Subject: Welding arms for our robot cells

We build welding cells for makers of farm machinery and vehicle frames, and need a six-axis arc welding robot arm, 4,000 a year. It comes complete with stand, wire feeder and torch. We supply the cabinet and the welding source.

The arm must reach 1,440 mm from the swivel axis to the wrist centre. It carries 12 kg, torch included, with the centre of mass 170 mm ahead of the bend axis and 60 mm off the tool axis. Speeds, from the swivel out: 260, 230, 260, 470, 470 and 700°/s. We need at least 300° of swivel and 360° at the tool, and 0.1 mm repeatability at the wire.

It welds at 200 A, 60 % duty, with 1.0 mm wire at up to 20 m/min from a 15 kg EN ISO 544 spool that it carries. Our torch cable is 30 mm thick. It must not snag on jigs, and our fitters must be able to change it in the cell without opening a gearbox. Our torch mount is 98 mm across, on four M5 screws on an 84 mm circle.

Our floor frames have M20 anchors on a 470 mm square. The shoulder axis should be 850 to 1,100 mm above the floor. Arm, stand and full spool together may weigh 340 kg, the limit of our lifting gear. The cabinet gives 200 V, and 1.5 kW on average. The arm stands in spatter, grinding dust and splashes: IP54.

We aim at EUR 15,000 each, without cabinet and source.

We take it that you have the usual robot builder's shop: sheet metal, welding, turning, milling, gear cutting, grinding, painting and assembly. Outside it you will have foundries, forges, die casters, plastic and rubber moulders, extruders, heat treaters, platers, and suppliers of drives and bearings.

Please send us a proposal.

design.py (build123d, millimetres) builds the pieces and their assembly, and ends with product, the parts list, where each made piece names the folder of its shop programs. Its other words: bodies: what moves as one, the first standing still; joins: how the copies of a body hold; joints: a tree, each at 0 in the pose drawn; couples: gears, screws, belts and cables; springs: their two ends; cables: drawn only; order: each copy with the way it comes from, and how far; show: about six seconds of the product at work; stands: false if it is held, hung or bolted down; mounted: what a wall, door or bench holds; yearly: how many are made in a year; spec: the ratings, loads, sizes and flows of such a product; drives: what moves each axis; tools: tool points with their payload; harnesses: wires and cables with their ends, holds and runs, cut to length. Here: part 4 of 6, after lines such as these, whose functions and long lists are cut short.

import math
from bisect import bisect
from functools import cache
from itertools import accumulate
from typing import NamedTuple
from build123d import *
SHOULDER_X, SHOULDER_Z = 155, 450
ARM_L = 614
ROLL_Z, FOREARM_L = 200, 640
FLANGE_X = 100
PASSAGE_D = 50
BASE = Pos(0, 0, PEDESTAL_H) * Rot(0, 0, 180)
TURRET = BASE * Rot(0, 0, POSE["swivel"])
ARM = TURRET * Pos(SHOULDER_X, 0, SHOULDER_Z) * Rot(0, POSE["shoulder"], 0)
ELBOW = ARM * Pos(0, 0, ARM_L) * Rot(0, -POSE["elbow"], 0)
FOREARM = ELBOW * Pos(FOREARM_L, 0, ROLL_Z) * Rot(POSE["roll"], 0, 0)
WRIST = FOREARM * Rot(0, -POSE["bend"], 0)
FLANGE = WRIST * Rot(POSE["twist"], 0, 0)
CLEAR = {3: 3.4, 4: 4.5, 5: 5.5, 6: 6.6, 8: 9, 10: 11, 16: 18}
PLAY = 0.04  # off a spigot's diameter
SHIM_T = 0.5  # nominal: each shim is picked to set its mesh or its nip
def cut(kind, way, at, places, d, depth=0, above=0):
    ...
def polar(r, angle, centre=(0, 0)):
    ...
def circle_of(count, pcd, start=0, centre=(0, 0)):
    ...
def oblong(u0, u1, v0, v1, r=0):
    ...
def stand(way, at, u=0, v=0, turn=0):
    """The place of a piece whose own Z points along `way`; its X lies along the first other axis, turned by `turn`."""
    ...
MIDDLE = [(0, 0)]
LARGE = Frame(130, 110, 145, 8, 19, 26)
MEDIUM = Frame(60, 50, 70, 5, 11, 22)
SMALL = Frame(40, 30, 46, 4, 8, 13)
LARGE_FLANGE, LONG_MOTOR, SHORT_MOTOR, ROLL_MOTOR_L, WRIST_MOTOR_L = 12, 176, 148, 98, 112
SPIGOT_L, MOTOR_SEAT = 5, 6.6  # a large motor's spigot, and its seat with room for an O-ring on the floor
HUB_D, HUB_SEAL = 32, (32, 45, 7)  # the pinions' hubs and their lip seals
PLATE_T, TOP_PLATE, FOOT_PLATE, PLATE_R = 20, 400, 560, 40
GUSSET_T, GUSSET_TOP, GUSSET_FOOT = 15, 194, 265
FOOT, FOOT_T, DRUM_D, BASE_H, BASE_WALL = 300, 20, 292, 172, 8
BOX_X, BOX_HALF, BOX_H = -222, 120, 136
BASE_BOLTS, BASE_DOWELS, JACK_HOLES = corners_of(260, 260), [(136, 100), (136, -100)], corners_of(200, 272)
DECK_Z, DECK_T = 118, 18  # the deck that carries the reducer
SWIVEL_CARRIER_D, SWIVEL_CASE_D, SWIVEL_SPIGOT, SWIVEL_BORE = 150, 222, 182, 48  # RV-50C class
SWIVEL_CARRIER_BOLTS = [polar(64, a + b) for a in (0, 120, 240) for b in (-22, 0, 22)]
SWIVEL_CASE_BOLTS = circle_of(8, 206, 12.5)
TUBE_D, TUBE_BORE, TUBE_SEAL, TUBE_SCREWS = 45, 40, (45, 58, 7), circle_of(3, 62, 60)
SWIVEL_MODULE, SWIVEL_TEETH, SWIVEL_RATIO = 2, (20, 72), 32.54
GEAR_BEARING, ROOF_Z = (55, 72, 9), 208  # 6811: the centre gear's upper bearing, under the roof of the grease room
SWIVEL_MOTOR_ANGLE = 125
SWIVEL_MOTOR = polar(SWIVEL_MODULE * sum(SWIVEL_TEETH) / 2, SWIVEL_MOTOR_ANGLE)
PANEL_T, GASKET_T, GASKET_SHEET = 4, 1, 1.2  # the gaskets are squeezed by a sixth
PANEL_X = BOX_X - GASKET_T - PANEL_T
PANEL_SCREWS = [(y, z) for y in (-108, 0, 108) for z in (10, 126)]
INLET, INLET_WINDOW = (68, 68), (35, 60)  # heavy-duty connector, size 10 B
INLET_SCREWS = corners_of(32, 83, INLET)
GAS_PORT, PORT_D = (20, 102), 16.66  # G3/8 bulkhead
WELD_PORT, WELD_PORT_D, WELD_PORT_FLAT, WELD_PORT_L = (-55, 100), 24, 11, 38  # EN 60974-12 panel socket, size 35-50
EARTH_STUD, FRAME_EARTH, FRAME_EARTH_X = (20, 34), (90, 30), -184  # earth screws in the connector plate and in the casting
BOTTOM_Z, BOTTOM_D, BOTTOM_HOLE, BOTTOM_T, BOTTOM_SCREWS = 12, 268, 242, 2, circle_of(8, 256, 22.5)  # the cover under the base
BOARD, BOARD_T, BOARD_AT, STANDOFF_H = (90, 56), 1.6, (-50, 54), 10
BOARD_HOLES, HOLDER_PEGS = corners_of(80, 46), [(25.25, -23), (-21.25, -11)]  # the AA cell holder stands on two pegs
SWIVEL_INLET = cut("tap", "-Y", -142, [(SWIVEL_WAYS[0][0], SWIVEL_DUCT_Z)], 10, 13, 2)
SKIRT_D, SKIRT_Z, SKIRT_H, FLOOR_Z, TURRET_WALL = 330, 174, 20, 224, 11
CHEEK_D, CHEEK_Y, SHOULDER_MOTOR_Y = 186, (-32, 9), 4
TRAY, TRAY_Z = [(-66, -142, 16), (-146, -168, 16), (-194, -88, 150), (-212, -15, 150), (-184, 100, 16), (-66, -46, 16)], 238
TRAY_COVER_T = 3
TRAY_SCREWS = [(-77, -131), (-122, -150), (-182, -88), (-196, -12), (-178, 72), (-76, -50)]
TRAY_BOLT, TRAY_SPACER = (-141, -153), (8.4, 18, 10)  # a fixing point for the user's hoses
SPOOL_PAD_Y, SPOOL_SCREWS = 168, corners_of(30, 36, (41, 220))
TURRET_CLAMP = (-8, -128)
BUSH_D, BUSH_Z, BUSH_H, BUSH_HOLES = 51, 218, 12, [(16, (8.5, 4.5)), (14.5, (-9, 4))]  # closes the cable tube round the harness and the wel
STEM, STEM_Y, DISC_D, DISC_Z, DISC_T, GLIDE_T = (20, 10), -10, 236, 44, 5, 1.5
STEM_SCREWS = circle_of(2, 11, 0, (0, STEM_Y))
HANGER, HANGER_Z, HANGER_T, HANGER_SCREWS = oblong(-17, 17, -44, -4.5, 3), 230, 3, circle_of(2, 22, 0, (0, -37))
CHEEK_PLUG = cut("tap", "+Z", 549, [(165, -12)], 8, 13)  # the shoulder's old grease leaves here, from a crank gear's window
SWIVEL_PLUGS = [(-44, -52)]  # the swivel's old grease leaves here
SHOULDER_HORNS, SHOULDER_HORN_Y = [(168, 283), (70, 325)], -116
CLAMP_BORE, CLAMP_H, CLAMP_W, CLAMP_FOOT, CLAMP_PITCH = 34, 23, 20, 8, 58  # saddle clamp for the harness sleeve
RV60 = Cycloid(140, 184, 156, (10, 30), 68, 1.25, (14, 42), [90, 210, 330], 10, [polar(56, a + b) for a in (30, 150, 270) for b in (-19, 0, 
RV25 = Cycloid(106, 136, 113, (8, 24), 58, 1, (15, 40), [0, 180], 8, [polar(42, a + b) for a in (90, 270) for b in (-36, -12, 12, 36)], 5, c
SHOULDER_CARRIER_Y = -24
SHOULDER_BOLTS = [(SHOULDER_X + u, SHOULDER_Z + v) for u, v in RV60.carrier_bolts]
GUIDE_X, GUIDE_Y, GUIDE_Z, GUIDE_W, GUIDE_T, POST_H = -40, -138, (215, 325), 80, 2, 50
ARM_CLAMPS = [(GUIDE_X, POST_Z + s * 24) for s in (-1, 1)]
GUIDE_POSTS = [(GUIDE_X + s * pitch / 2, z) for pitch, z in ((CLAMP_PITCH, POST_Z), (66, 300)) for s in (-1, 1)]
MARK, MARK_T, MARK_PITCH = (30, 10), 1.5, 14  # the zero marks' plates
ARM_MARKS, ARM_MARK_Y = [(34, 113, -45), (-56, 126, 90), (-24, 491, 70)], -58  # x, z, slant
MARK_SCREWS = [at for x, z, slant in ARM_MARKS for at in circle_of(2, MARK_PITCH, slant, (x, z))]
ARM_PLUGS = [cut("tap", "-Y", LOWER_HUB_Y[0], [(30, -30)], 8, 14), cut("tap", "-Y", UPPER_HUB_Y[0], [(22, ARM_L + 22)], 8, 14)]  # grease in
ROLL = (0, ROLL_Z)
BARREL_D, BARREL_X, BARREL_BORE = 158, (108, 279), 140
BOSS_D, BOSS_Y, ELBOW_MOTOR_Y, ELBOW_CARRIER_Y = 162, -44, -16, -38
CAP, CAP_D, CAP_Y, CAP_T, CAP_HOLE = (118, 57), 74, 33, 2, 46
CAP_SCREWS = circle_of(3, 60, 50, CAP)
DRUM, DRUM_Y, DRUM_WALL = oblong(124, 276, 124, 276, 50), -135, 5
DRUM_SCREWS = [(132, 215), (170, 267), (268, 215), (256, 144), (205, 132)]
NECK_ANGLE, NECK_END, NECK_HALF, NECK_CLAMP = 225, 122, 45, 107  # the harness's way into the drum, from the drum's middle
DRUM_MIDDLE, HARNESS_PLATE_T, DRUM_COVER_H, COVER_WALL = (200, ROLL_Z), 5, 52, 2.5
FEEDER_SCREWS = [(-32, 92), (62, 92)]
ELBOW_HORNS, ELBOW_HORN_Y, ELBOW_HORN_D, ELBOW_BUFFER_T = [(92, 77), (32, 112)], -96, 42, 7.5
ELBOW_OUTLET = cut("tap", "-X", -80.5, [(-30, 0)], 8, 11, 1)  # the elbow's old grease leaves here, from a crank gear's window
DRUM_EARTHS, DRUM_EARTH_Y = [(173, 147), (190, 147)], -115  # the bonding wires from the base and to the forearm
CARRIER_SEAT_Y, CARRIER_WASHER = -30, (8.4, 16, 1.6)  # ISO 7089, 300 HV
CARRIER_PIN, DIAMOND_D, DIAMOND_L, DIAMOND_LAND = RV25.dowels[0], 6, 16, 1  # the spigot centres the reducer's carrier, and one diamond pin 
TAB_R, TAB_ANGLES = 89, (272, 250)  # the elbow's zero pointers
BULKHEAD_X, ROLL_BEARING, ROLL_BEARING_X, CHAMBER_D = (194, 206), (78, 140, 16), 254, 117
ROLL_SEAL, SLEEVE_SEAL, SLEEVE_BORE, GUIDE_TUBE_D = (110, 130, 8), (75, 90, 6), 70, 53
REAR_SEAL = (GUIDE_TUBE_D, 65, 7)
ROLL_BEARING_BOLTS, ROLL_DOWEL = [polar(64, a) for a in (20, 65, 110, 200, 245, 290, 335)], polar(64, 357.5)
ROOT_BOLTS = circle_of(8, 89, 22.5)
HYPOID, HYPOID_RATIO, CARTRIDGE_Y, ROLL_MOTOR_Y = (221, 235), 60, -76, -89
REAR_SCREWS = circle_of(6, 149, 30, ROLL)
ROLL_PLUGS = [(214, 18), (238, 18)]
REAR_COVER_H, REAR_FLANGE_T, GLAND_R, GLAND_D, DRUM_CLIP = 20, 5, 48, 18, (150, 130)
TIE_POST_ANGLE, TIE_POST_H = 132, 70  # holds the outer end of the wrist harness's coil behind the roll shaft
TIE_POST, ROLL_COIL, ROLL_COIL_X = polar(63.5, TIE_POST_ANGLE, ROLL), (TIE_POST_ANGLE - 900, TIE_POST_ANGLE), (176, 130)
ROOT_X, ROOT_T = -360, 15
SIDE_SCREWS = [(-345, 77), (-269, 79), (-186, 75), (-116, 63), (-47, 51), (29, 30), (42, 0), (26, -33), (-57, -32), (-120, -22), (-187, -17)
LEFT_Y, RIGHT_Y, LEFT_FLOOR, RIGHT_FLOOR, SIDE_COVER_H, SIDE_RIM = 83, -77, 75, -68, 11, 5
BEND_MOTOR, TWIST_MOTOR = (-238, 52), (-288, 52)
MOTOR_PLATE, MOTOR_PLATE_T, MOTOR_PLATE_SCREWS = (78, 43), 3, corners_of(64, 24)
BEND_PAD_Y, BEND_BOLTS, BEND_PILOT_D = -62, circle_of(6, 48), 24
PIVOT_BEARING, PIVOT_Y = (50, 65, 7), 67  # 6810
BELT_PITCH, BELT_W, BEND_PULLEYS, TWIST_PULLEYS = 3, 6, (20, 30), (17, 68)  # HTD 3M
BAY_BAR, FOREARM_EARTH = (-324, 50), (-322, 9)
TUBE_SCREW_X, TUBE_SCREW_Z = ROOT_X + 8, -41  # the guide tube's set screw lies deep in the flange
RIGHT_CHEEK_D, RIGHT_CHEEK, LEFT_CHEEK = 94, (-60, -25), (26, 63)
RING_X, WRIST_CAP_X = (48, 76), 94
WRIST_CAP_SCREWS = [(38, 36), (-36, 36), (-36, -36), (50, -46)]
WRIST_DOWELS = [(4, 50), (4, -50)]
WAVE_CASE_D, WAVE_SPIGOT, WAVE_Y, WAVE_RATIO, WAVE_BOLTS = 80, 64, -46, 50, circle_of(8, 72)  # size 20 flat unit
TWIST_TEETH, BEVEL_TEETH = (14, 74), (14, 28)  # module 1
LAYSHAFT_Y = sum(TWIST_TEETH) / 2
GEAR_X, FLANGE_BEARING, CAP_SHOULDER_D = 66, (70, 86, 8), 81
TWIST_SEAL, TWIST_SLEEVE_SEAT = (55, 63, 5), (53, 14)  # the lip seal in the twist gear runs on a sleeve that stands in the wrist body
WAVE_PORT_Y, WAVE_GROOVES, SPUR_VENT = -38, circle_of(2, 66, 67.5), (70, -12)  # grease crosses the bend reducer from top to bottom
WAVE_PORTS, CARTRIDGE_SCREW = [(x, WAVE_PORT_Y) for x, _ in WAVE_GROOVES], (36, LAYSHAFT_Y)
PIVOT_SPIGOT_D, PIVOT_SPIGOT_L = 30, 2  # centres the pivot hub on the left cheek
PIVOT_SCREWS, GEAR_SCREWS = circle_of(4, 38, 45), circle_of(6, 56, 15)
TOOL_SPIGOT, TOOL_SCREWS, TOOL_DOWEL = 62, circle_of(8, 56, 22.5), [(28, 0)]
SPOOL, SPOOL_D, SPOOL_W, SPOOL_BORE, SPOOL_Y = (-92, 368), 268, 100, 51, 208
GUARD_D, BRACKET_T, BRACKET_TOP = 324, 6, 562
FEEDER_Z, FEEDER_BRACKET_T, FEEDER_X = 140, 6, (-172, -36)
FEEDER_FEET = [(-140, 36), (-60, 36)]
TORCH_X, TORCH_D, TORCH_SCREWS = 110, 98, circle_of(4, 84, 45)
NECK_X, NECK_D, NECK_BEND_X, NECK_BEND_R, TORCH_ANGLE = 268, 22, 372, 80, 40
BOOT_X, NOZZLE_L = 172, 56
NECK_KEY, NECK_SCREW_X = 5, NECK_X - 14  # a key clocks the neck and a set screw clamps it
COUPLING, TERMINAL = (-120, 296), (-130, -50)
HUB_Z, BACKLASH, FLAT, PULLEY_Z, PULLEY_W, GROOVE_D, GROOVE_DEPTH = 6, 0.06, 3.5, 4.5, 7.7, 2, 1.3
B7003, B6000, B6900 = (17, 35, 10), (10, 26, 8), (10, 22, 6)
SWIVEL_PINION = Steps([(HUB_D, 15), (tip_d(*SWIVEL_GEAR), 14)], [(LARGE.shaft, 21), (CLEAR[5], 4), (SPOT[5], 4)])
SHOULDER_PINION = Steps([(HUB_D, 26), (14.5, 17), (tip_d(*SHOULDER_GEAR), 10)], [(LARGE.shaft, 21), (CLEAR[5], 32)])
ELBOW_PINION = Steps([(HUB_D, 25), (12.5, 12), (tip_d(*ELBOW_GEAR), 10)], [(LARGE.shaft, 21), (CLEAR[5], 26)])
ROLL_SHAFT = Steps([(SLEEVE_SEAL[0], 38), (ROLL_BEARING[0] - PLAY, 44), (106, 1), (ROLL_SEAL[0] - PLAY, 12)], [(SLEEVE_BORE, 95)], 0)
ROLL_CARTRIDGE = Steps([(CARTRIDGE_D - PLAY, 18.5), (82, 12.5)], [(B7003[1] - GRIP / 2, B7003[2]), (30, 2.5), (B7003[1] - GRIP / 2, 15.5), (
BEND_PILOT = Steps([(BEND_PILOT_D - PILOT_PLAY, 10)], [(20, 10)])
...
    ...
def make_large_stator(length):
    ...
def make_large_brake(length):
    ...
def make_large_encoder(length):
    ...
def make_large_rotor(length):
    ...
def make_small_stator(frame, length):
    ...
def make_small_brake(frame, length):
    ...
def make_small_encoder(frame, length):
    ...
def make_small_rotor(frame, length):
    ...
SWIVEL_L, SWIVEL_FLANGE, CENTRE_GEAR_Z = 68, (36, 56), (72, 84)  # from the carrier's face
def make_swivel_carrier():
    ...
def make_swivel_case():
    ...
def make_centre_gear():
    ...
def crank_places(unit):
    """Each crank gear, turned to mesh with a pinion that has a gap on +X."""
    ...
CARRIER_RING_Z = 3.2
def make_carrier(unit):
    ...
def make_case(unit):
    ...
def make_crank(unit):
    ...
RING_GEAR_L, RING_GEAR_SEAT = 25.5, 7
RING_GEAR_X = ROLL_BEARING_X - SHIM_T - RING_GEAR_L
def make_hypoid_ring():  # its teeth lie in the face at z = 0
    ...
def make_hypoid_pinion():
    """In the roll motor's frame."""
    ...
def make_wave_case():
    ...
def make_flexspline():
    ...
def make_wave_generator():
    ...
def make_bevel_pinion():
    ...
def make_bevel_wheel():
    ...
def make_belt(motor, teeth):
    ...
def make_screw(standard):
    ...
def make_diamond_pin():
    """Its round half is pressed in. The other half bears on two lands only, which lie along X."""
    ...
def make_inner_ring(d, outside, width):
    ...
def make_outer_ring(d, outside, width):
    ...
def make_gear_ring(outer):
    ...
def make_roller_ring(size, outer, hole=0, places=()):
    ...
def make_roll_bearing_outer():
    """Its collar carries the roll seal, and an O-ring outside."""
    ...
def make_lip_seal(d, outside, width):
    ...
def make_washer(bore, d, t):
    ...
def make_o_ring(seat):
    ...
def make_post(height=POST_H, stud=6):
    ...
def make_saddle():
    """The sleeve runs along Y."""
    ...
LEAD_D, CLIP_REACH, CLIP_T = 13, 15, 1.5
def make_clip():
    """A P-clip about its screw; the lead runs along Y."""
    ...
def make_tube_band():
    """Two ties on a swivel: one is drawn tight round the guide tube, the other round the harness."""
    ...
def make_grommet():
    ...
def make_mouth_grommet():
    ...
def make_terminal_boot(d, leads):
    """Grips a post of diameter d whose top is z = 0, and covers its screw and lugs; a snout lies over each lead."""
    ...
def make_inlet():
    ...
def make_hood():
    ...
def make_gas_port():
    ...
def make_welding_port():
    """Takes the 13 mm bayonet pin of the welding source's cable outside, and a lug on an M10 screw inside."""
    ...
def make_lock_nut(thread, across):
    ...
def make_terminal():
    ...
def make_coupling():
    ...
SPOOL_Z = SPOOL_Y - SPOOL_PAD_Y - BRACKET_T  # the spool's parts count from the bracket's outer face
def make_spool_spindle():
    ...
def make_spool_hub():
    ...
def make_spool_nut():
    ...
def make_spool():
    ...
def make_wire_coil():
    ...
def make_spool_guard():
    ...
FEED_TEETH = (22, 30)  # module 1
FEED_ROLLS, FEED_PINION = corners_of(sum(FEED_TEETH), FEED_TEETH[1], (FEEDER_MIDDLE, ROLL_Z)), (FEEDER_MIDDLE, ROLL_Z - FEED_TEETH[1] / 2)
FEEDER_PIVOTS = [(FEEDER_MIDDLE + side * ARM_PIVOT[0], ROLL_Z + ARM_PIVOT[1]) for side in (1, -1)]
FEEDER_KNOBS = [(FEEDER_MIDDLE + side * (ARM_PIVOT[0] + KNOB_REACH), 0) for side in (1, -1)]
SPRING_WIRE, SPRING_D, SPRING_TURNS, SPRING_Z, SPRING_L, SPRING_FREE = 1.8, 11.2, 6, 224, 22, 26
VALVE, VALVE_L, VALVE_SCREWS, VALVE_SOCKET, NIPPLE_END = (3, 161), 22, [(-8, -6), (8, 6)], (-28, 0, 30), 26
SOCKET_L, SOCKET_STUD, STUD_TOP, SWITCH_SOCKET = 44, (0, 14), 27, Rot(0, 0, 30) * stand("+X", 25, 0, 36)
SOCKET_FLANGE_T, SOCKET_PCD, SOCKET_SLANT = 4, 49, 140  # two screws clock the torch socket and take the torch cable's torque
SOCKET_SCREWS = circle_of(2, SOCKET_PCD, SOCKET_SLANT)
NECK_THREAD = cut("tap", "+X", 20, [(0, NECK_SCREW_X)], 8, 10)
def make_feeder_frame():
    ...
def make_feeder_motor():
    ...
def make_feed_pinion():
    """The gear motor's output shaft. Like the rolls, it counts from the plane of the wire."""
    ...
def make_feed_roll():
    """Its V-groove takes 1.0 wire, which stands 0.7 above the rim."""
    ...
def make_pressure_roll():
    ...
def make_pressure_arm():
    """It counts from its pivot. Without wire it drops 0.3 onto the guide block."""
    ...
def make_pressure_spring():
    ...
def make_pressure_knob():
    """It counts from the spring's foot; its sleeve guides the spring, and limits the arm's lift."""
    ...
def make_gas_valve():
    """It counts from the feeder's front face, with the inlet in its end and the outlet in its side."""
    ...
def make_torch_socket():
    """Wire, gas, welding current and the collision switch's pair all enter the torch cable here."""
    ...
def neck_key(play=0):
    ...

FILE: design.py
def make_torch_mount():
    """The torch's parts count along the twist axis from the wrist's centre."""
    with BuildPart() as part:
        add(turned([(36, TORCH_X), (TORCH_D, TORCH_X), (TORCH_D, BOOT_X), (70, BOOT_X), (70, BOOT_X + 20), (40, BOOT_X + 22), (40, NECK_X - 6), (NECK_D, NECK_X - 6), (NECK_D, NECK_X - 30), (6, NECK_X - 30), (6, 140), (36, 140)]))
        with PolarLocations(0, 4, 45):
            add(block("Z", TORCH_X + 8, BOOT_X, oblong(36.5, 60, -5.5, 5.5, 5)), mode=Mode.SUBTRACT)
            add([Rot(0, 0, a) * block("Z", TORCH_X + 8, BOOT_X - 22, oblong(45, 60, -4, 4, 3)) for a in (-30, 30)], mode=Mode.SUBTRACT)  # flutes
        add(neck_key())
        machine(cut("drill", "+Z", TORCH_X + 8, TORCH_SCREWS, CLEAR[5], 8), NECK_THREAD)
    return part.part


def make_torch_boot():  # stretched 6 % over the mount
    with BuildPart() as part:
        add(turned([(66, BOOT_X), (TORCH_D, BOOT_X), (TORCH_D, 198, 6), (84, 208), (84, 216, 2), (72, 220), (72, 229, 2), (60, 234), (58, 246), (50, 248), (48, NECK_X, 4), (NECK_D + 1, NECK_X), (NECK_D + 1, NECK_X - 5),
                    (41, NECK_X - 5), (41, 226), (66, 200)]))
        add(rod(9, 0, 40, "X", (0, NECK_SCREW_X)), mode=Mode.SUBTRACT)
    return part.part


NOZZLE = Pos(0, -NECK_BEND_R, NECK_BEND_X) * Rot(TORCH_ANGLE, 0, 0) * Pos(0, NECK_BEND_R, 0)


def make_torch_neck():
    with BuildPart() as part:
        add(rod(NECK_D, NECK_X - 30, NECK_BEND_X, bore=6))
        revolve(part.faces().sort_by(Axis.Z)[-1], Axis((0, -NECK_BEND_R, NECK_BEND_X), (1, 0, 0)), TORCH_ANGLE)
        add(NOZZLE * turned([(6, 0), (NECK_D, 0), (NECK_D, 6), (18, 6), (18, 18), (12, 18), (12, 34), (6, 34)]))
        add(NOZZLE * rod(2.5, -8, 8, "X", (0, 22)), mode=Mode.SUBTRACT)  # gas diffuser
        add([neck_key(PLAY), flat(NECK_D / 2 - 1, NECK_SCREW_X - 4.5, NECK_SCREW_X + 4.5)], mode=Mode.SUBTRACT)
    return part.part


def make_nozzle():
    return turned([(18, 6), (24, 6), (24, NOZZLE_L - 10), (18, NOZZLE_L + 6), (15, NOZZLE_L + 6), (18, NOZZLE_L - 10)])


def make_contact_tip():
    return turned([(1.3, 26), (6, 26), (6, 34), (8, 34), (8, 54), (5, 60), (1.3, 60)])


# ================================================================ places
SWIVEL_UNIT = TURRET * Pos(0, 0, DECK_Z)
SHOULDER_UNIT = stand("-Y", SHOULDER_CARRIER_Y)
ELBOW_UNIT = stand("-Y", ELBOW_CARRIER_Y)
CHEEK = TURRET * Pos(SHOULDER_X, 0, SHOULDER_Z)
ARM_TOP = ARM * Pos(0, 0, ARM_L)
BARREL = FOREARM * Pos(-FOREARM_L, 0, 0)  # turns with the forearm, and counts like the elbow housing
WAVE_UNIT = stand("-Y", WAVE_Y)
MOTORS = {
    "Swivel": TURRET * stand("-Z", FLOOR_Z, *SWIVEL_MOTOR, -SWIVEL_MOTOR_ANGLE - 90),
    "Shoulder": CHEEK * stand("-Y", SHOULDER_MOTOR_Y, turn=180),
    "Elbow": ELBOW * stand("-Y", ELBOW_MOTOR_Y, turn=90),
    "Roll": ELBOW * stand("+Y", ROLL_MOTOR_Y, *HYPOID, 180),
    "Bend": FOREARM * stand("-Y", RIGHT_FLOOR, *BEND_MOTOR),
    "Twist": FOREARM * stand("+Y", LEFT_FLOOR, *TWIST_MOTOR, 180),
}
ROTORS = {**MOTORS, "Swivel": MOTORS["Swivel"] * Rot(0, 0, -90), "Shoulder": MOTORS["Shoulder"] * Rot(0, 0, -180), "Elbow": MOTORS["Elbow"] * Rot(0, 0, -90)}
PANEL_FACE = BASE * stand("+X", PANEL_X)
BOARD_PLACE = PANEL_FACE * Pos(*BOARD_AT, PANEL_T + STANDOFF_H)
INLET_PLACE = BASE * stand("-X", PANEL_X, *INLET)
REAR = ELBOW * stand("-X", BARREL_X[0], *ROLL)
TUBE_BAND = BARREL * stand("+X", ROLL_COIL_X[0], turn=ROLL_COIL[0])
LAYSHAFT = WRIST * stand("+X", 0, LAYSHAFT_Y, 0, 180)
CROSS_SHAFT = WRIST * stand("+Y", LAYSHAFT_Y, turn=180 / BEVEL_TEETH[0])
CROSS_BEARINGS = [CROSS_SHAFT * Pos(0, 0, z) for z in (17, 28.5)]  # preloaded through the spacer by the pulley's screw
TOOL = FLANGE * stand("+X", 0)
REEL = TURRET * stand("+Y", SPOOL_PAD_Y + BRACKET_T, *SPOOL)
SOCKET = ELBOW * stand("+X", FEEDER_X[1], *ROLL)
VALVE_PLACE = ELBOW * stand("+X", FEEDER_X[1], *VALVE)
ROLL_PLACES = [ELBOW * stand("+Y", 0, x, z, 180 / FEED_TEETH[1] * (z < ROLL_Z)) for x, z in FEED_ROLLS]
PINION_PLACE = ELBOW * stand("+Y", 0, *FEED_PINION)
PRESSURE_ARMS = [ELBOW * Pos(x, 0, z) * Rot(0, 0, 180 * k) for k, (x, z) in enumerate(FEEDER_PIVOTS)]
SPRINGS = [ELBOW * Pos(*knob, SPRING_Z) for knob in FEEDER_KNOBS]
WELD_PORT_END = PANEL_FACE * Pos(*WELD_PORT, WELD_PORT_L)
EARTH_BOSS = BASE * stand("-X", FRAME_EARTH_X, *FRAME_EARTH)
BONDS = [*[ELBOW * stand("-Y", DRUM_EARTH_Y, *at) for at in DRUM_EARTHS], FOREARM * stand("-Y", RIGHT_FLOOR, *FOREARM_EARTH)]
LID_Y, GUIDE_TOP, TRAY_TOP = DRUM_Y - HARNESS_PLATE_T, GUIDE_Y - POST_H - GUIDE_T, TRAY_Z + TRAY_COVER_T
SADDLES = [TURRET * stand("+Z", FLOOR_Z, *TURRET_CLAMP), *[ARM * stand("-Y", GUIDE_Y, *at) for at in ARM_CLAMPS], ELBOW * stand("-Y", LID_Y, *on_neck(NECK_CLAMP, 0), NECK_ANGLE + 90)]
LEAD_POST = ELBOW * stand("-X", BARREL_X[0] - REAR_FLANGE_T, *REAR_SCREWS[2])  # its clip takes the welding lead's pull off the torch socket
CLIPS = [TURRET * stand("+Z", TRAY_TOP, *TRAY_SCREWS[0], 200), ARM * stand("-Y", GUIDE_TOP, *GUIDE_POSTS[3], 12), ELBOW * stand("-Y", LID_Y - DRUM_COVER_H, *DRUM_CLIP, 150), LEAD_POST * stand("+Z", POST_H, turn=90)]
POSTS = [ARM * stand("-Y", GUIDE_Y, *at) for at in GUIDE_POSTS]
BUFFERS = [frame * stand("-Y", tip, *at) for frame, tip, horns in ((TURRET, SHOULDER_HORN_Y, SHOULDER_HORNS), (ELBOW, ELBOW_HORN_Y, ELBOW_HORNS)) for at in horns]
TERMINAL_TOP, TERMINAL_LEADS = TURRET * Pos(*TERMINAL, TRAY_TOP + 30), (20, -66)  # the ways in which the feed and the lead leave
STUD = ELBOW * Pos(FEEDER_X[1] + SOCKET_STUD[1], 0, ROLL_Z + STUD_TOP) * Rot(0, 0, -20)
PULLEY_END, WASHER_T, LUG_T = PULLEY_Z + PULLEY_W + 1, 0.8, 2
CONICAL = {8: (8.4, 18, 2), 10: (10.2, 20, 1.6)}  # conical spring washers, pressed flat: they keep the welding lugs tight as the copper beds
LUG_TOPS = {"Port": WELD_PORT_END * Pos(0, 0, 1.5 * LUG_T), "Terminal": TERMINAL_TOP * Pos(0, 0, 2 * LUG_T), "Socket": STUD * Pos(0, 0, LUG_T)}
SHAFT_ENDS = [MOTORS["Bend"] * Pos(0, 0, PULLEY_END), MOTORS["Twist"] * Pos(0, 0, PULLEY_END), CROSS_BEARINGS[1] * Pos(0, 0, B6900[2] + length_of(TWIST_PULLEY)), LAYSHAFT * stand("-Z", 7.5)]


def seats(frame, way, at, places):
    return [frame * stand(way, at, *p) for p in places]


def mouths(frame, feature):
    return [frame * Pos(p) * stand(feature.way, 0) for p in feature.points]


# name: standard, body, places
SCREWS = {
    "Base bolt": ("ISO4762 M16x40", "base", seats(BASE, "+Z", FOOT_T - 1, BASE_BOLTS)),
    "Tube screw": ("ISO4762 M4x16", "base", seats(BASE, "+Z", DECK_Z, TUBE_SCREWS)),
    "Swivel carrier bolt": ("ISO4762 M10x35", "base", seats(BASE, "-Z", DECK_Z - DECK_T, SWIVEL_CARRIER_BOLTS)),
    "Panel screw": ("ISO4762 M5x12", "base", seats(BASE, "-X", PANEL_X, PANEL_SCREWS)),
    "Inlet screw": ("ISO4762 M4x8", "base", seats(BASE, "-X", PANEL_X - 4, INLET_SCREWS)),
    "Standoff screw": ("ISO7380 M3x8", "base", seats(BASE, "-X", PANEL_X, BOARD_SCREWS)),
    "Board screw": ("ISO7380 M3x6", "base", seats(BOARD_PLACE, "+Z", BOARD_T, BOARD_HOLES)),
    "Earth screw": ("ISO4762 M4x6", "base", seats(PANEL_FACE, "+Z", PANEL_T + 1 + WASHER_T, [EARTH_STUD])),
    "Frame earth screw": ("ISO4762 M6x12", "base", seats(EARTH_BOSS, "+Z", 1 + WASHER_T, MIDDLE)),
    "Port screw": ("ISO4762 M10x20", "base", seats(LUG_TOPS["Port"], "+Z", CONICAL[10][2], MIDDLE)),
    "Swivel inlet plug": ("ISO4026 M10x10", "base", mouths(BASE, SWIVEL_INLET)),
    "Bottom screw": ("ISO7380 M4x10", "base", seats(BASE, "-Z", BOTTOM_Z - GASKET_T - GLIDE_T - BOTTOM_T, BOTTOM_SCREWS)),
    "Hanger screw": ("ISO4762 M5x12", "turret", seats(TURRET, "+Z", HANGER_Z + HANGER_T, HANGER_SCREWS)),
    "Stem screw": ("ISO4762 M5x14", "turret", seats(TURRET, "+Z", HANGER_Z + HANGER_T, STEM_SCREWS)),
    "Disc screw": ("ISO7380 M5x16", "turret", seats(TURRET, "-Z", DISC_Z, STEM_SCREWS)),
    "Swivel case bolt": ("ISO4762 M8x35", "turret", seats(SWIVEL_UNIT, "-Z", SWIVEL_FLANGE[0], SWIVEL_CASE_BOLTS)),
    "Cheek plug": ("ISO4762 M8x10", "turret", mouths(TURRET, CHEEK_PLUG)),
    "Swivel motor bolt": ("ISO4762 M8x22", "turret", seats(MOTORS["Swivel"], "-Z", -LARGE_FLANGE, circle_of(4, LARGE.pcd, 45))),
    "Shoulder carrier bolt": ("ISO4762 M10x30", "turret", seats(TURRET, "+Y", -12, SHOULDER_BOLTS)),
    "Shoulder motor bolt": ("ISO4762 M8x25", "turret", seats(MOTORS["Shoulder"], "-Z", -LARGE_FLANGE, circle_of(4, LARGE.pcd, 45))),
    "Swivel grease plug": ("ISO4026 M8x8", "turret", seats(TURRET, "+Z", FLOOR_Z, SWIVEL_PLUGS)),
    "Turret cover screw": ("ISO4762 M5x12", "turret", seats(TURRET, "+Z", TRAY_TOP + CLIP_T, TRAY_SCREWS[:1]) + seats(TURRET, "+Z", TRAY_TOP, TRAY_SCREWS[1:])),
    "Tray bolt": ("ISO4762 M8x25", "turret", seats(TURRET, "+Z", TRAY_TOP + TRAY_SPACER[2], [TRAY_BOLT])),
    "Terminal foot screw": ("ISO4762 M8x12", "turret", seats(TURRET, "-Z", TRAY_Z, [TERMINAL])),
    "Terminal screw": ("ISO4762 M8x16", "turret", seats(LUG_TOPS["Terminal"], "+Z", CONICAL[8][2], MIDDLE)),
    "Turret saddle screw": ("ISO4762 M5x16", "turret", seats(SADDLES[0], "+Z", CLAMP_FOOT, circle_of(2, CLAMP_PITCH))),
    "Spool bracket bolt": ("ISO4762 M8x18", "turret", seats(TURRET, "+Y", SPOOL_PAD_Y + BRACKET_T, SPOOL_SCREWS)),
    "Spindle bolt": ("ISO4762 M10x25", "turret", seats(REEL, "-Z", -BRACKET_T, MIDDLE)),
    "Swivel pinion screw": ("ISO4762 M5x16", "swivel rotor", seats(ROTORS["Swivel"], "+Z", HUB_Z + length_of(SWIVEL_PINION) - SWIVEL_PINION.bore[-1][1], MIDDLE)),
    "Shoulder pinion screw": ("ISO4762 M5x45", "shoulder rotor", seats(ROTORS["Shoulder"], "+Z", HUB_Z + length_of(SHOULDER_PINION), MIDDLE)),
    "Elbow pinion screw": ("ISO4762 M5x40", "elbow rotor", seats(ROTORS["Elbow"], "+Z", HUB_Z + length_of(ELBOW_PINION), MIDDLE)),
    "Shoulder case bolt": ("ISO4762 M8x60", "lower arm", seats(ARM, "-Y", -98, RV60.case_bolts)),
    "Elbow case bolt": ("ISO4762 M5x55", "lower arm", seats(ARM_TOP, "-Y", -103, RV25.case_bolts)),
    "Arm grease plug": ("ISO4026 M8x8", "lower arm", [at for feature in ARM_PLUGS for at in mouths(ARM, feature)]),
    "Arm saddle screw": ("ISO4762 M5x16", "lower arm", [at for saddle in SADDLES[1:3] for at in seats(saddle, "+Z", CLAMP_FOOT, circle_of(2, CLAMP_PITCH))]),
    "Guide screw": ("ISO4762 M4x10", "lower arm", seats(ARM, "-Y", GUIDE_TOP, GUIDE_POSTS[:3]) + seats(CLIPS[1], "+Z", CLIP_T, MIDDLE)),
    "Mark screw": ("ISO7380 M4x8", "lower arm", seats(ARM, "+Y", ARM_MARK_Y + MARK_T, MARK_SCREWS)),
    "Tab screw": ("ISO7380 M4x8", "elbow housing", seats(ELBOW, "+Y", ELBOW_MOTOR_Y + MARK_T, [polar(TAB_R, a) for a in TAB_ANGLES])),
    "Elbow carrier bolt": ("ISO4762 M8x25", "elbow housing", seats(ELBOW, "+Y", CARRIER_SEAT_Y + CARRIER_WASHER[2], RV25.carrier_bolts)),
    "Elbow motor bolt": ("ISO4762 M8x25", "elbow housing", seats(MOTORS["Elbow"], "-Z", -LARGE_FLANGE, circle_of(4, LARGE.pcd, 45))),
    "Roll bearing bolt": ("ISO4762 M6x70", "elbow housing", seats(ELBOW * Pos(0, 0, ROLL_Z), "-X", BULKHEAD_X[0], ROLL_BEARING_BOLTS)),
    "Roll motor bolt": ("ISO4762 M5x30", "elbow housing", seats(MOTORS["Roll"], "-Z", -6, circle_of(4, MEDIUM.pcd, 45))),
    "Roll grease plug": ("ISO4026 M8x8", "elbow housing", seats(ELBOW, "+Z", ROLL_Z + 74, ROLL_PLUGS)),
    "Elbow grease plug": ("ISO4026 M8x8", "elbow housing", mouths(ELBOW, ELBOW_OUTLET)),
    "Drum earth screw": ("ISO4762 M4x10", "elbow housing", [place * Pos(0, 0, 1 + WASHER_T) for place in BONDS[:2]]),
    "Cap screw": ("ISO4762 M4x8", "elbow housing", seats(ELBOW, "+Y", CAP_Y + CAP_T, CAP_SCREWS)),
    "Rear cover screw": ("ISO4762 M4x14", "elbow housing", seats(ELBOW, "-X", BARREL_X[0] - REAR_FLANGE_T, REAR_SCREWS[:2] + REAR_SCREWS[3:])),
    "Drum cover screw": ("ISO4762 M4x16", "elbow housing", seats(ELBOW, "-Y", LID_Y - DRUM_EAR, DRUM_SCREWS)),
    "Drum saddle screw": ("ISO4762 M5x14", "elbow housing", seats(SADDLES[3], "+Z", CLAMP_FOOT, circle_of(2, CLAMP_PITCH))),
    "Drum clip screw": ("ISO4762 M4x8", "elbow housing", seats(CLIPS[2], "+Z", CLIP_T, MIDDLE)),
    "Post clip screw": ("ISO4762 M4x8", "elbow housing", seats(CLIPS[3], "+Z", CLIP_T, MIDDLE)),
    "Feeder bracket bolt": ("ISO4762 M8x18", "elbow housing", seats(ELBOW, "+Y", ELBOW_MOTOR_Y + FEEDER_BRACKET_T, FEEDER_SCREWS)),
    "Feeder bolt": ("ISO4762 M6x14", "elbow housing", seats(ELBOW, "+Z", FEEDER_Z + 8, FEEDER_FEET)),
    "Valve screw": ("ISO4762 M4x30", "elbow housing", seats(VALVE_PLACE, "+Z", VALVE_L, VALVE_SCREWS)),
    "Socket screw": ("ISO4762 M8x14", "elbow housing", seats(LUG_TOPS["Socket"], "+Z", CONICAL[8][2], MIDDLE)),
    "Socket flange screw": ("ISO4762 M5x14", "elbow housing", seats(SOCKET, "+Z", SOCKET_FLANGE_T, SOCKET_SCREWS)),
    "Guide tube screw": ("ISO4028 M6x10", "forearm", seats(FOREARM, "-Z", -PASSAGE_D / 2 - 10, [(TUBE_SCREW_X, 0)])),
    "Forearm earth screw": ("ISO4762 M4x8", "forearm", seats(BONDS[2], "+Z", 1 + WASHER_T, MIDDLE)),
    "Root bolt": ("ISO4762 M5x60", "forearm", seats(BARREL, "-X", RING_GEAR_X + RING_GEAR_SEAT, ROOT_BOLTS)),
    "Bend output bolt": ("ISO4762 M4x14", "forearm", seats(FOREARM, "-Y", RIGHT_FLOOR, BEND_BOLTS)),
    "Bend motor screw": ("ISO7380 M4x8", "forearm", seats(MOTORS["Bend"], "+Z", MOTOR_PLATE_T, circle_of(2, SMALL.pcd, 45))),
    "Twist motor screw": ("ISO7380 M4x8", "forearm", seats(MOTORS["Twist"], "+Z", MOTOR_PLATE_T, circle_of(2, SMALL.pcd, 45))),
    "Bend plate screw": ("ISO7380 M4x10", "forearm", seats(MOTORS["Bend"], "+Z", MOTOR_PLATE_T, MOTOR_PLATE_SCREWS)),
    "Twist plate screw": ("ISO7380 M4x10", "forearm", seats(MOTORS["Twist"], "+Z", MOTOR_PLATE_T, MOTOR_PLATE_SCREWS)),
    "Left cover screw": ("ISO4762 M4x14", "forearm", seats(FOREARM, "+Y", LEFT_Y + GASKET_T + SIDE_SEAT, SIDE_SCREWS)),
    "Right cover screw": ("ISO4762 M4x14", "forearm", seats(FOREARM, "-Y", RIGHT_Y - GASKET_T - SIDE_SEAT, SIDE_SCREWS)),
    "Wave case bolt": ("ISO4762 M3x16", "wrist", seats(WRIST * WAVE_UNIT, "+Z", 9, WAVE_BOLTS)),
    "Pivot screw": ("ISO4762 M3x16", "wrist", seats(WRIST, "+Y", LEFT_CHEEK[1] + 10.5, PIVOT_SCREWS)),
    "Wrist cap screw": ("ISO4762 M4x20", "wrist", seats(WRIST, "+X", WRIST_CAP_X - 5, WRIST_CAP_SCREWS)),
    "Cartridge set screw": ("ISO4026 M5x25", "wrist", seats(WRIST, "+Z", 41, [CARTRIDGE_SCREW])),
    "Wrist grease plug": ("ISO4026 M5x6", "wrist", seats(WRIST, "+Z", 41, [(0, LAYSHAFT_Y)]) + seats(WRIST, "+Z", 49, WAVE_PORTS[:1]) + seats(WRIST, "+Z", 56, [SPUR_VENT])),
    "Bend outlet plug": ("ISO4026 M5x6", "wrist", seats(WRIST, "-Z", -43.5, WAVE_PORTS[1:])),
    "Gear screw": ("ISO4762 M3x10", "flange", seats(TOOL, "-Z", RING_X[1], GEAR_SCREWS)),
    "Adapter screw": ("ISO4762 M4x12", "flange", seats(TOOL, "+Z", TORCH_X - 4.5, TOOL_SCREWS)),
    "Torch screw": ("ISO4762 M5x16", "flange", seats(TOOL, "+Z", TORCH_X + 8, TORCH_SCREWS)),
    "Neck screw": ("ISO4026 M8x10", "flange", mouths(TOOL, NECK_THREAD)),
    "Bend pulley screw": ("ISO4762 M3x45", "wave generator", seats(WRIST * WAVE_UNIT, "+Z", length_of(BEND_PULLEY), MIDDLE)),
    "Bend shaft screw": ("ISO7380 M4x8", "bend rotor", seats(SHAFT_ENDS[0], "+Z", WASHER_T, MIDDLE)),
    "Twist shaft screw": ("ISO7380 M4x8", "twist rotor", seats(SHAFT_ENDS[1], "+Z", WASHER_T, MIDDLE)),
    "Cross shaft screw": ("ISO7380 M4x8", "cross shaft", seats(SHAFT_ENDS[2], "+Z", WASHER_T, MIDDLE)),
    "Layshaft screw": ("ISO7380 M4x8", "layshaft", seats(SHAFT_ENDS[3], "+Z", WASHER_T, MIDDLE)),
}


def screws(name):
    standard, _, places = SCREWS[name]
    return [place * make_screw(standard) for place in places]


def several(places, piece):
    return [place * piece for place in places]


HYPOID_BEARINGS = [MOTORS["Roll"] * Pos(0, 0, z) for z in (21, 8.5)]  # back to back, preloaded by the nut
LAYSHAFT_BEARINGS = [LAYSHAFT * Pos(0, 0, z) for z in (58, 22)]
SHORT_MOTORS, WRIST_MOTORS = [MOTORS["Swivel"], MOTORS["Elbow"]], [MOTORS["Bend"], MOTORS["Twist"]]

if __name__ == "__main__":
    assembly = Compound(children=[
        Pos(0, 0, 0) * make_foot_plate(),  # Foot plate-1
        Pos(0, 0, PLATE_T) * make_column(),  # Column-1
        *several([Rot(0, 0, 90 * k) * stand("-Y", GUSSET_T / 2, 0, PLATE_T) for k in range(4)], make_gusset()),  # Gusset
        BASE * Pos(0, 0, -PLATE_T) * make_top_plate(),  # Top plate-1
        *several(seats(BASE, "+Z", -15, BASE_DOWELS), rod(12, 0, 30)),  # Base dowel
        BASE * make_base(),  # Base-1
        BASE * Pos(0, 0, DECK_Z - 6) * make_cable_tube(),  # Cable tube-1
        BASE * Pos(0, 0, DECK_Z + 13.5) * make_o_ring(SWIVEL_BORE),  # Tube O-ring-1
        BASE * Pos(0, 0, BOTTOM_Z - GASKET_T) * make_bottom_gasket(),  # Bottom gasket-1
        BASE * Pos(0, 0, BOTTOM_Z - GASKET_T - GLIDE_T) * make_glide_sheet(),  # Glide sheet-1
        BASE * Pos(0, 0, BOTTOM_Z - GASKET_T - GLIDE_T - BOTTOM_T) * make_bottom_cover(),  # Bottom cover-1
        BASE * stand("+X", BOX_X - GASKET_T) * make_connector_gasket(),  # Connector gasket-1
        PANEL_FACE * make_connector_plate(),  # Connector plate-1
        INLET_PLACE * make_inlet(),  # Inlet-1
        INLET_PLACE * make_hood(),  # Hood-1
        BASE * stand("-X", PANEL_X, *GAS_PORT) * make_gas_port(),  # Gas port-1
        BASE * stand("-X", PANEL_X, *WELD_PORT) * make_welding_port(),  # Welding port-1
        PANEL_FACE * Pos(*GAS_PORT, PANEL_T) * make_lock_nut(PORT_D, 20),  # Gas port nut-1
        PANEL_FACE * Pos(*WELD_PORT, PANEL_T) * make_lock_nut(WELD_PORT_D, 30),  # Welding port nut-1
        *several(seats(PANEL_FACE, "+Z", PANEL_T, BOARD_SCREWS), rod(6, 0, STANDOFF_H, bore=3)),  # Standoff
        BOARD_PLACE * make_encoder_board(),  # Encoder board-1
        *several([place * Pos(0, 0, 1) for place in (PANEL_FACE * Pos(*EARTH_STUD, PANEL_T), *BONDS)], make_washer(4.3, 8, WASHER_T)),  # Earth lock washer
        LUG_TOPS["Port"] * make_washer(*CONICAL[10]),  # Port washer-1
        *several([LUG_TOPS["Terminal"], LUG_TOPS["Socket"]], make_washer(*CONICAL[8])),  # Lug washer
        EARTH_BOSS * Pos(0, 0, 1) * rod(11, 0, WASHER_T, bore=6.4),  # Frame lock washer-1
        BASE * make_swivel_buffer(),  # Swivel buffer-1
        *several(BUFFERS[:2], make_buffer()),  # Buffer
        *several(BUFFERS[2:], make_elbow_buffer()),  # Elbow buffer
        BASE * Pos(0, 0, DECK_Z) * make_swivel_carrier(),  # Swivel carrier-1
        SWIVEL_UNIT * make_swivel_case(),  # Swivel case-1
        SWIVEL_UNIT * Rot(0, 0, SWIVEL_MOTOR_ANGLE + 180 / SWIVEL_TEETH[1]) * make_centre_gear(),  # Centre gear-1
        SWIVEL_UNIT * Pos(0, 0, SWIVEL_FLANGE[1] + 6) * make_o_ring(SWIVEL_SPIGOT),  # Swivel O-ring-1
        TURRET * make_turret(),  # Turret-1
        TURRET * stand("-Z", ROOF_Z) * make_gear_ring(False),  # Gear bearing inner-1

        TURRET * stand("-Z", ROOF_Z) * make_gear_ring(True),  # Gear bearing outer-1
        TURRET * stand("-Z", ROOF_Z + 1 + TUBE_SEAL[2]) * make_lip_seal(*TUBE_SEAL),  # Tube seal-1
        TURRET * Pos(0, 0, BUSH_Z) * make_harness_bush(),  # Harness bush-1
        TURRET * Pos(0, 0, HANGER_Z) * make_harness_hanger(),  # Harness hanger-1
        TURRET * make_harness_stem(),  # Harness stem-1
        TURRET * Pos(0, 0, DISC_Z) * make_harness_disc(),  # Harness disc-1
        TURRET * Pos(0, 0, TRAY_Z) * make_turret_cover(),  # Turret cover-1
        TURRET * Pos(*TRAY_BOLT, TRAY_TOP) * make_washer(*TRAY_SPACER),  # Tray spacer-1
        TURRET * Pos(*TERMINAL, TRAY_TOP) * make_terminal(),  # Welding terminal-1
        TERMINAL_TOP * make_terminal_boot(32, TERMINAL_LEADS),  # Terminal boot-1
        *several(SHORT_MOTORS, make_large_stator(SHORT_MOTOR)),  # Main stator
        *several(SHORT_MOTORS, make_large_brake(SHORT_MOTOR)),  # Main brake
        *several(SHORT_MOTORS, make_large_encoder(SHORT_MOTOR)),  # Main encoder
        *several([ROTORS["Swivel"], ROTORS["Elbow"]], make_large_rotor(SHORT_MOTOR)),  # Main rotor
        *several([MOTORS[name] * Pos(0, 0, (SPIGOT_L + MOTOR_SEAT) / 2) for name in ("Swivel", "Elbow")], make_o_ring(LARGE.spigot)),  # Motor O-ring
        ROTORS["Swivel"] * Pos(0, 0, HUB_Z) * make_swivel_pinion(),  # Swivel pinion-1
        MOTORS["Shoulder"] * make_large_stator(LONG_MOTOR),  # Shoulder stator-1
        MOTORS["Shoulder"] * make_large_brake(LONG_MOTOR),  # Shoulder brake-1
        MOTORS["Shoulder"] * make_large_encoder(LONG_MOTOR),  # Shoulder encoder-1
        ROTORS["Shoulder"] * make_large_rotor(LONG_MOTOR),  # Shoulder rotor-1
        ROTORS["Shoulder"] * Pos(0, 0, HUB_Z) * make_shoulder_pinion(),  # Shoulder pinion-1
        *several([CHEEK * SHOULDER_UNIT * Pos(0, 0, -12), ELBOW * ELBOW_UNIT * Pos(0, 0, -HUB_SEAL[2])], make_lip_seal(*HUB_SEAL)),  # Pinion seal
        CHEEK * SHOULDER_UNIT * make_carrier(RV60),  # Shoulder carrier-1
        CHEEK * SHOULDER_UNIT * Pos(0, 0, CARRIER_RING_Z) * make_o_ring(RV60.carrier),  # Shoulder carrier O-ring-1
        *several([CHEEK * SHOULDER_UNIT * at for at in crank_places(RV60)], make_crank(RV60)),  # Shoulder crank
        ARM * SHOULDER_UNIT * make_case(RV60),  # Shoulder case-1
        ARM * SHOULDER_UNIT * Pos(0, 0, RV60.flange[1] + 5) * make_o_ring(RV60.spigot),  # Shoulder O-ring-1
        ARM * make_lower_arm(),  # Lower arm-1
        *several([ARM * stand("-Y", ARM_MARK_Y + MARK_T, *mark) for mark in ARM_MARKS], make_mark_plate()),  # Mark plate
        *several(SADDLES, make_saddle()),  # Saddle
        *several(POSTS, make_post()),  # Post
        ELBOW * stand("-X", BULKHEAD_X[0], *TIE_POST) * make_post(TIE_POST_H),  # Tie post-1
        LEAD_POST * make_post(stud=14),  # Lead post-1
        *several(CLIPS, make_clip()),  # Clip
        ARM * stand("-Y", GUIDE_Y - POST_H, GUIDE_X, sum(GUIDE_Z) / 2) * make_harness_guide(),  # Harness guide-1
        ARM_TOP * ELBOW_UNIT * make_case(RV25),  # Elbow case-1
        ARM_TOP * ELBOW_UNIT * Pos(0, 0, RV25.flange[1] + 5) * make_o_ring(RV25.spigot),  # Elbow O-ring-1
        ELBOW * ELBOW_UNIT * make_carrier(RV25),  # Elbow carrier-1
        ELBOW * ELBOW_UNIT * Pos(0, 0, CARRIER_RING_Z) * make_o_ring(RV25.carrier),  # Elbow carrier O-ring-1
        *several([ELBOW * ELBOW_UNIT * at for at in crank_places(RV25)], make_crank(RV25)),  # Elbow crank
        ROTORS["Elbow"] * Pos(0, 0, HUB_Z) * make_elbow_pinion(),  # Elbow pinion-1
        ELBOW * make_elbow_housing(),  # Elbow housing-1
        ELBOW * ELBOW_UNIT * Pos(CARRIER_PIN) * make_diamond_pin(),  # Diamond pin-1
        ELBOW * Pos(0, 0, ROLL_Z) * stand("+X", ROLL_BEARING_X - 8, *ROLL_DOWEL) * rod(6, 0, 16),  # Elbow dowel-1
        *several(seats(ELBOW, "+Y", CARRIER_SEAT_Y, RV25.carrier_bolts), make_washer(*CARRIER_WASHER)),  # Carrier washer
        *several([ELBOW * stand("-Y", ELBOW_MOTOR_Y + MARK_T, *polar(TAB_R, a), a) for a in TAB_ANGLES], make_mark_tab()),  # Mark tab
        ELBOW * stand("-Y", CAP_Y + CAP_T, *CAP) * make_elbow_cap(),  # Elbow cap-1
        ELBOW * stand("-Y", DRUM_Y) * make_harness_plate(),  # Harness plate-1
        ELBOW * Pos(0, LID_Y, 0) * make_drum_cover(),  # Drum cover-1
        ELBOW * Pos(0, LID_Y, 0) * NECK * make_mouth_grommet(),  # Mouth grommet-1
        REAR * make_rear_cover(),  # Rear cover-1
        REAR * Pos(0, 0, REAR_COVER_H - REAR_SEAL[2]) * make_lip_seal(*REAR_SEAL),  # Rear seal-1
        REAR * Pos(0, GLAND_R, REAR_COVER_H) * make_grommet(),  # Grommet-1
        MOTORS["Roll"] * make_small_stator(MEDIUM, ROLL_MOTOR_L),  # Roll stator-1
        MOTORS["Roll"] * make_small_brake(MEDIUM, ROLL_MOTOR_L),  # Roll brake-1
        MOTORS["Roll"] * make_small_encoder(MEDIUM, ROLL_MOTOR_L),  # Roll encoder-1
        MOTORS["Roll"] * make_small_rotor(MEDIUM, ROLL_MOTOR_L),  # Roll rotor-1
        MOTORS["Roll"] * make_hypoid_pinion(),  # Hypoid pinion-1
        MOTORS["Roll"] * Pos(0, 0, 3.5) * turned([(17, 0), (26, 0), (26, 4), (21, 5), (17, 5)]),  # Hypoid nut-1
        MOTORS["Roll"] * stand("-Z", length_of(ROLL_CARTRIDGE)) * make_roll_cartridge(),  # Roll cartridge-1
        ELBOW * stand("-Y", CARTRIDGE_Y, *HYPOID) * make_cartridge_shim(),  # Cartridge shim-1
        *several(HYPOID_BEARINGS, make_inner_ring(*B7003)),  # Hypoid bearing inner
        *several(HYPOID_BEARINGS, make_outer_ring(*B7003)),  # Hypoid bearing outer
        BARREL * stand("+X", RING_GEAR_X) * make_hypoid_ring(),  # Hypoid ring-1
        BARREL * stand("+X", ROLL_BEARING_X - SHIM_T) * make_ring_shim(),  # Ring shim-1
        BARREL * stand("+X", ROLL_BEARING_X) * make_roller_ring(ROLL_BEARING, False, CLEAR[5], ROOT_BOLTS),  # Roll bearing inner-1
        ELBOW * stand("+X", ROLL_BEARING_X, *ROLL) * make_roll_bearing_outer(),  # Roll bearing outer-1
        ELBOW * stand("+X", ROLL_BEARING_X + ROLL_BEARING[2] + 2, *ROLL) * make_o_ring(ROLL_BEARING[1]),  # Roll O-ring-1
        ELBOW * stand("-X", BARREL_X[1] - 1, *ROLL) * make_lip_seal(*ROLL_SEAL),  # Roll seal-1
        *several([ELBOW * stand("+X", BULKHEAD_X[1] - SLEEVE_SEAL[2], *ROLL), WRIST * stand("-X", WRIST_CAP_X)], make_lip_seal(*SLEEVE_SEAL)),  # Shaft seal
        FOREARM * stand("+X", ROOT_X + 3 - length_of(ROLL_SHAFT)) * make_roll_shaft(),  # Roll shaft-1
        BARREL * stand("+X", GUIDE_TUBE_X[0]) * make_guide_tube(),  # Guide tube-1
        TUBE_BAND * make_tube_band(),  # Tube band-1
        FOREARM * make_forearm(),  # Forearm-1
        *several([FOREARM * stand("-Y", y) for y in (LEFT_Y + GASKET_SHEET, RIGHT_Y)], make_side_gasket()),  # Side gasket
        FOREARM * Pos(0, LEFT_Y + GASKET_T, 0) * make_left_cover(),  # Left cover-1
        FOREARM * Pos(0, RIGHT_Y - GASKET_T, 0) * make_right_cover(),  # Right cover-1
        *several(WRIST_MOTORS, make_small_stator(SMALL, WRIST_MOTOR_L)),  # Wrist stator
        *several(WRIST_MOTORS, make_small_brake(SMALL, WRIST_MOTOR_L)),  # Wrist brake
        *several(WRIST_MOTORS, make_small_encoder(SMALL, WRIST_MOTOR_L)),  # Wrist encoder
        *several(WRIST_MOTORS, make_small_rotor(SMALL, WRIST_MOTOR_L)),  # Wrist rotor
        *several(WRIST_MOTORS, make_motor_plate()),  # Motor plate
        MOTORS["Bend"] * Pos(0, 0, PULLEY_Z) * make_bend_motor_pulley(),  # Bend motor pulley-1
        MOTORS["Twist"] * Pos(0, 0, PULLEY_Z) * make_twist_motor_pulley(),  # Twist motor pulley-1
        *several(SHAFT_ENDS, rod(11, 0, WASHER_T, bore=4.3)),  # Washer
        FOREARM * stand("-Y", RIGHT_FLOOR - 6) * make_belt(BEND_MOTOR, BEND_PULLEYS),  # Bend belt-1
        FOREARM * stand("-Y", LEFT_FLOOR + 6 + BELT_W) * make_belt(TWIST_MOTOR, TWIST_PULLEYS),  # Twist belt-1
        WRIST * WAVE_UNIT * make_bend_pulley(),  # Bend pulley-1
        WRIST * WAVE_UNIT * make_wave_generator(),  # Wave generator-1
        FOREARM * WAVE_UNIT * make_flexspline(),  # Flexspline-1
        FOREARM * stand("-Y", RIGHT_FLOOR + length_of(BEND_PILOT)) * make_bend_pilot(),  # Bend pilot-1
        WRIST * WAVE_UNIT * make_wave_case(),  # Circular spline-1
        WRIST * make_wrist_body(),  # Wrist body-1
        WRIST * stand("+Y", LEFT_CHEEK[1] - PIVOT_SPIGOT_L) * make_pivot_hub(),  # Pivot hub-1
        WRIST * stand("+Y", PIVOT_Y) * make_inner_ring(*PIVOT_BEARING),  # Pivot bearing inner-1
        FOREARM * stand("+Y", PIVOT_Y) * make_outer_ring(*PIVOT_BEARING),  # Pivot bearing outer-1
        CROSS_SHAFT * make_bevel_pinion(),  # Bevel pinion-1
        CROSS_BEARINGS[0] * Pos(0, 0, -SHIM_T) * rod(13, 0, SHIM_T, bore=10.1),  # Cross shim-1
        CROSS_BEARINGS[0] * make_inner_ring(*B6000),  # Bevel bearing inner-1
        CROSS_BEARINGS[0] * make_outer_ring(*B6000),  # Bevel bearing outer-1
        CROSS_BEARINGS[0] * Pos(0, 0, B6000[2]) * rod(13, 0, 3.5, bore=10.2),  # Cross spacer-1
        CROSS_BEARINGS[1] * make_inner_ring(*B6900),  # Pulley bearing inner-1
        CROSS_BEARINGS[1] * make_outer_ring(*B6900),  # Pulley bearing outer-1
        CROSS_BEARINGS[1] * Pos(0, 0, B6900[2]) * make_twist_pulley(),  # Twist pulley-1
        LAYSHAFT * make_bevel_wheel(),  # Bevel wheel-1
        LAYSHAFT * Pos(0, 0, 21.5) * rod(13, 0, 0.5, bore=8),  # Shim-1
        LAYSHAFT * Pos(0, 0, 28) * rod(13, 0, 30, bore=10.2),  # Layshaft spacer-1
        LAYSHAFT * Pos(0, 0, 8) * make_twist_pinion(),  # Twist pinion-1
        LAYSHAFT * Pos(0, 0, 22) * make_twist_cartridge(),  # Twist cartridge-1
        *several(LAYSHAFT_BEARINGS, make_inner_ring(*B6900)),  # Layshaft bearing inner
        *several(LAYSHAFT_BEARINGS, make_outer_ring(*B6900)),  # Layshaft bearing outer
        WRIST * make_wrist_cap(),  # Wrist cap-1
        *several(seats(WRIST, "+X", RING_X[1] - 5, WRIST_DOWELS), rod(4, 0, 10)),  # Wrist dowel
        TOOL * Pos(0, 0, RING_X[1]) * make_roller_ring(FLANGE_BEARING, False),  # Flange bearing inner-1
        WRIST * stand("+X", RING_X[1]) * make_roller_ring(FLANGE_BEARING, True),  # Flange bearing outer-1
        WRIST * stand("+X", RING_X[1] + FLANGE_BEARING[2]) * make_flange_shim(),  # Flange shim-1
        WRIST * stand("+X", GEAR_X - 1 - TWIST_SLEEVE_SEAT[1]) * make_twist_sleeve(),  # Twist sleeve-1
        TOOL * stand("-Z", GEAR_X + TWIST_SEAL[2]) * make_lip_seal(*TWIST_SEAL),  # Twist seal-1
        TOOL * Pos(0, 0, GEAR_X) * make_twist_gear(),  # Twist gear-1
        TOOL * Pos(0, 0, FLANGE_X - length_of(TOOL_FLANGE)) * make_tool_flange(),  # Tool flange-1
        TOOL * Pos(*TOOL_DOWEL[0], FLANGE_X - 5) * rod(4, 0, 10),  # Tool dowel-1
        TOOL * Pos(0, 0, TORCH_X - length_of(TORCH_ADAPTER)) * make_torch_adapter(),  # Torch adapter-1
        TOOL * make_torch_mount(),  # Torch mount-1
        TOOL * make_torch_boot(),  # Torch boot-1
        TOOL * make_torch_neck(),  # Torch neck-1
        TOOL * NOZZLE * make_contact_tip(),  # Contact tip-1
        TOOL * NOZZLE * make_nozzle(),  # Nozzle-1
        ELBOW * make_feeder_bracket(),  # Feeder bracket-1
        ELBOW * make_feeder_frame(),  # Feeder frame-1
        ELBOW * make_feeder_motor(),  # Feeder motor-1
        PINION_PLACE * make_feed_pinion(),  # Feed pinion-1
        *several(ROLL_PLACES[2:][::-1], make_feed_roll()),  # Feed roll
        *several(ROLL_PLACES[:2], make_pressure_roll()),  # Pressure roll
        *several(PRESSURE_ARMS, make_pressure_arm()),  # Pressure arm
        *several(SPRINGS, make_pressure_spring()),  # Pressure spring
        *several(SPRINGS, make_pressure_knob()),  # Pressure knob
        VALVE_PLACE * make_gas_valve(),  # Gas valve-1
        SOCKET * make_torch_socket(),  # Torch socket-1
        STUD * make_terminal_boot(22, (0,)),  # Socket boot-1
        TURRET * make_spool_bracket(),  # Spool bracket-1
        TURRET * Pos(*COUPLING, BRACKET_TOP) * make_coupling(),  # Conduit coupling-1
        REEL * make_spool_guard(),  # Spool guard-1
        REEL * make_spool_spindle(),  # Spool spindle-1
        REEL * make_spool_hub(),  # Spool hub-1
        REEL * Pos(0, 0, SPOOL_Z) * make_spool(),  # Spool-1
        REEL * Pos(0, 0, SPOOL_Z) * make_wire_coil(),  # Wire coil-1
        REEL * Pos(0, 0, SPOOL_Z + SPOOL_W) * make_spool_nut(),  # Spool nut-1
        *screws("Base bolt"),  # Base bolt
        *screws("Tube screw"),  # Tube screw
        *screws("Swivel carrier bolt"),  # Swivel carrier bolt
        *screws("Panel screw"),  # Panel screw
        *screws("Inlet screw"),  # Inlet screw
        *screws("Standoff screw"),  # Standoff screw
        *screws("Board screw"),  # Board screw
        *screws("Earth screw"),  # Earth screw
        *screws("Frame earth screw"),  # Frame earth screw
        *screws("Port screw"),  # Port screw
        *screws("Bottom screw"),  # Bottom screw
        *screws("Swivel inlet plug"),  # Swivel inlet plug
        *screws("Hanger screw"),  # Hanger screw
        *screws("Stem screw"),  # Stem screw
        *screws("Disc screw"),  # Disc screw
        *screws("Swivel case bolt"),  # Swivel case bolt
        *screws("Cheek plug"),  # Cheek plug
        *screws("Swivel motor bolt"),  # Swivel motor bolt
        *screws("Shoulder carrier bolt"),  # Shoulder carrier bolt
        *screws("Shoulder motor bolt"),  # Shoulder motor bolt
        *screws("Swivel grease plug"),  # Swivel grease plug
        *screws("Turret cover screw"),  # Turret cover screw
        *screws("Tray bolt"),  # Tray bolt
        *screws("Terminal foot screw"),  # Terminal foot screw
        *screws("Terminal screw"),  # Terminal screw
        *screws("Turret saddle screw"),  # Turret saddle screw
        *screws("Spool bracket bolt"),  # Spool bracket bolt
        *screws("Spindle bolt"),  # Spindle bolt
        *screws("Swivel pinion screw"),  # Swivel pinion screw
        *screws("Shoulder pinion screw"),  # Shoulder pinion screw
        *screws("Elbow pinion screw"),  # Elbow pinion screw
        *screws("Shoulder case bolt"),  # Shoulder case bolt
        *screws("Elbow case bolt"),  # Elbow case bolt
        *screws("Arm grease plug"),  # Arm grease plug
        *screws("Arm saddle screw"),  # Arm saddle screw
        *screws("Guide screw"),  # Guide screw
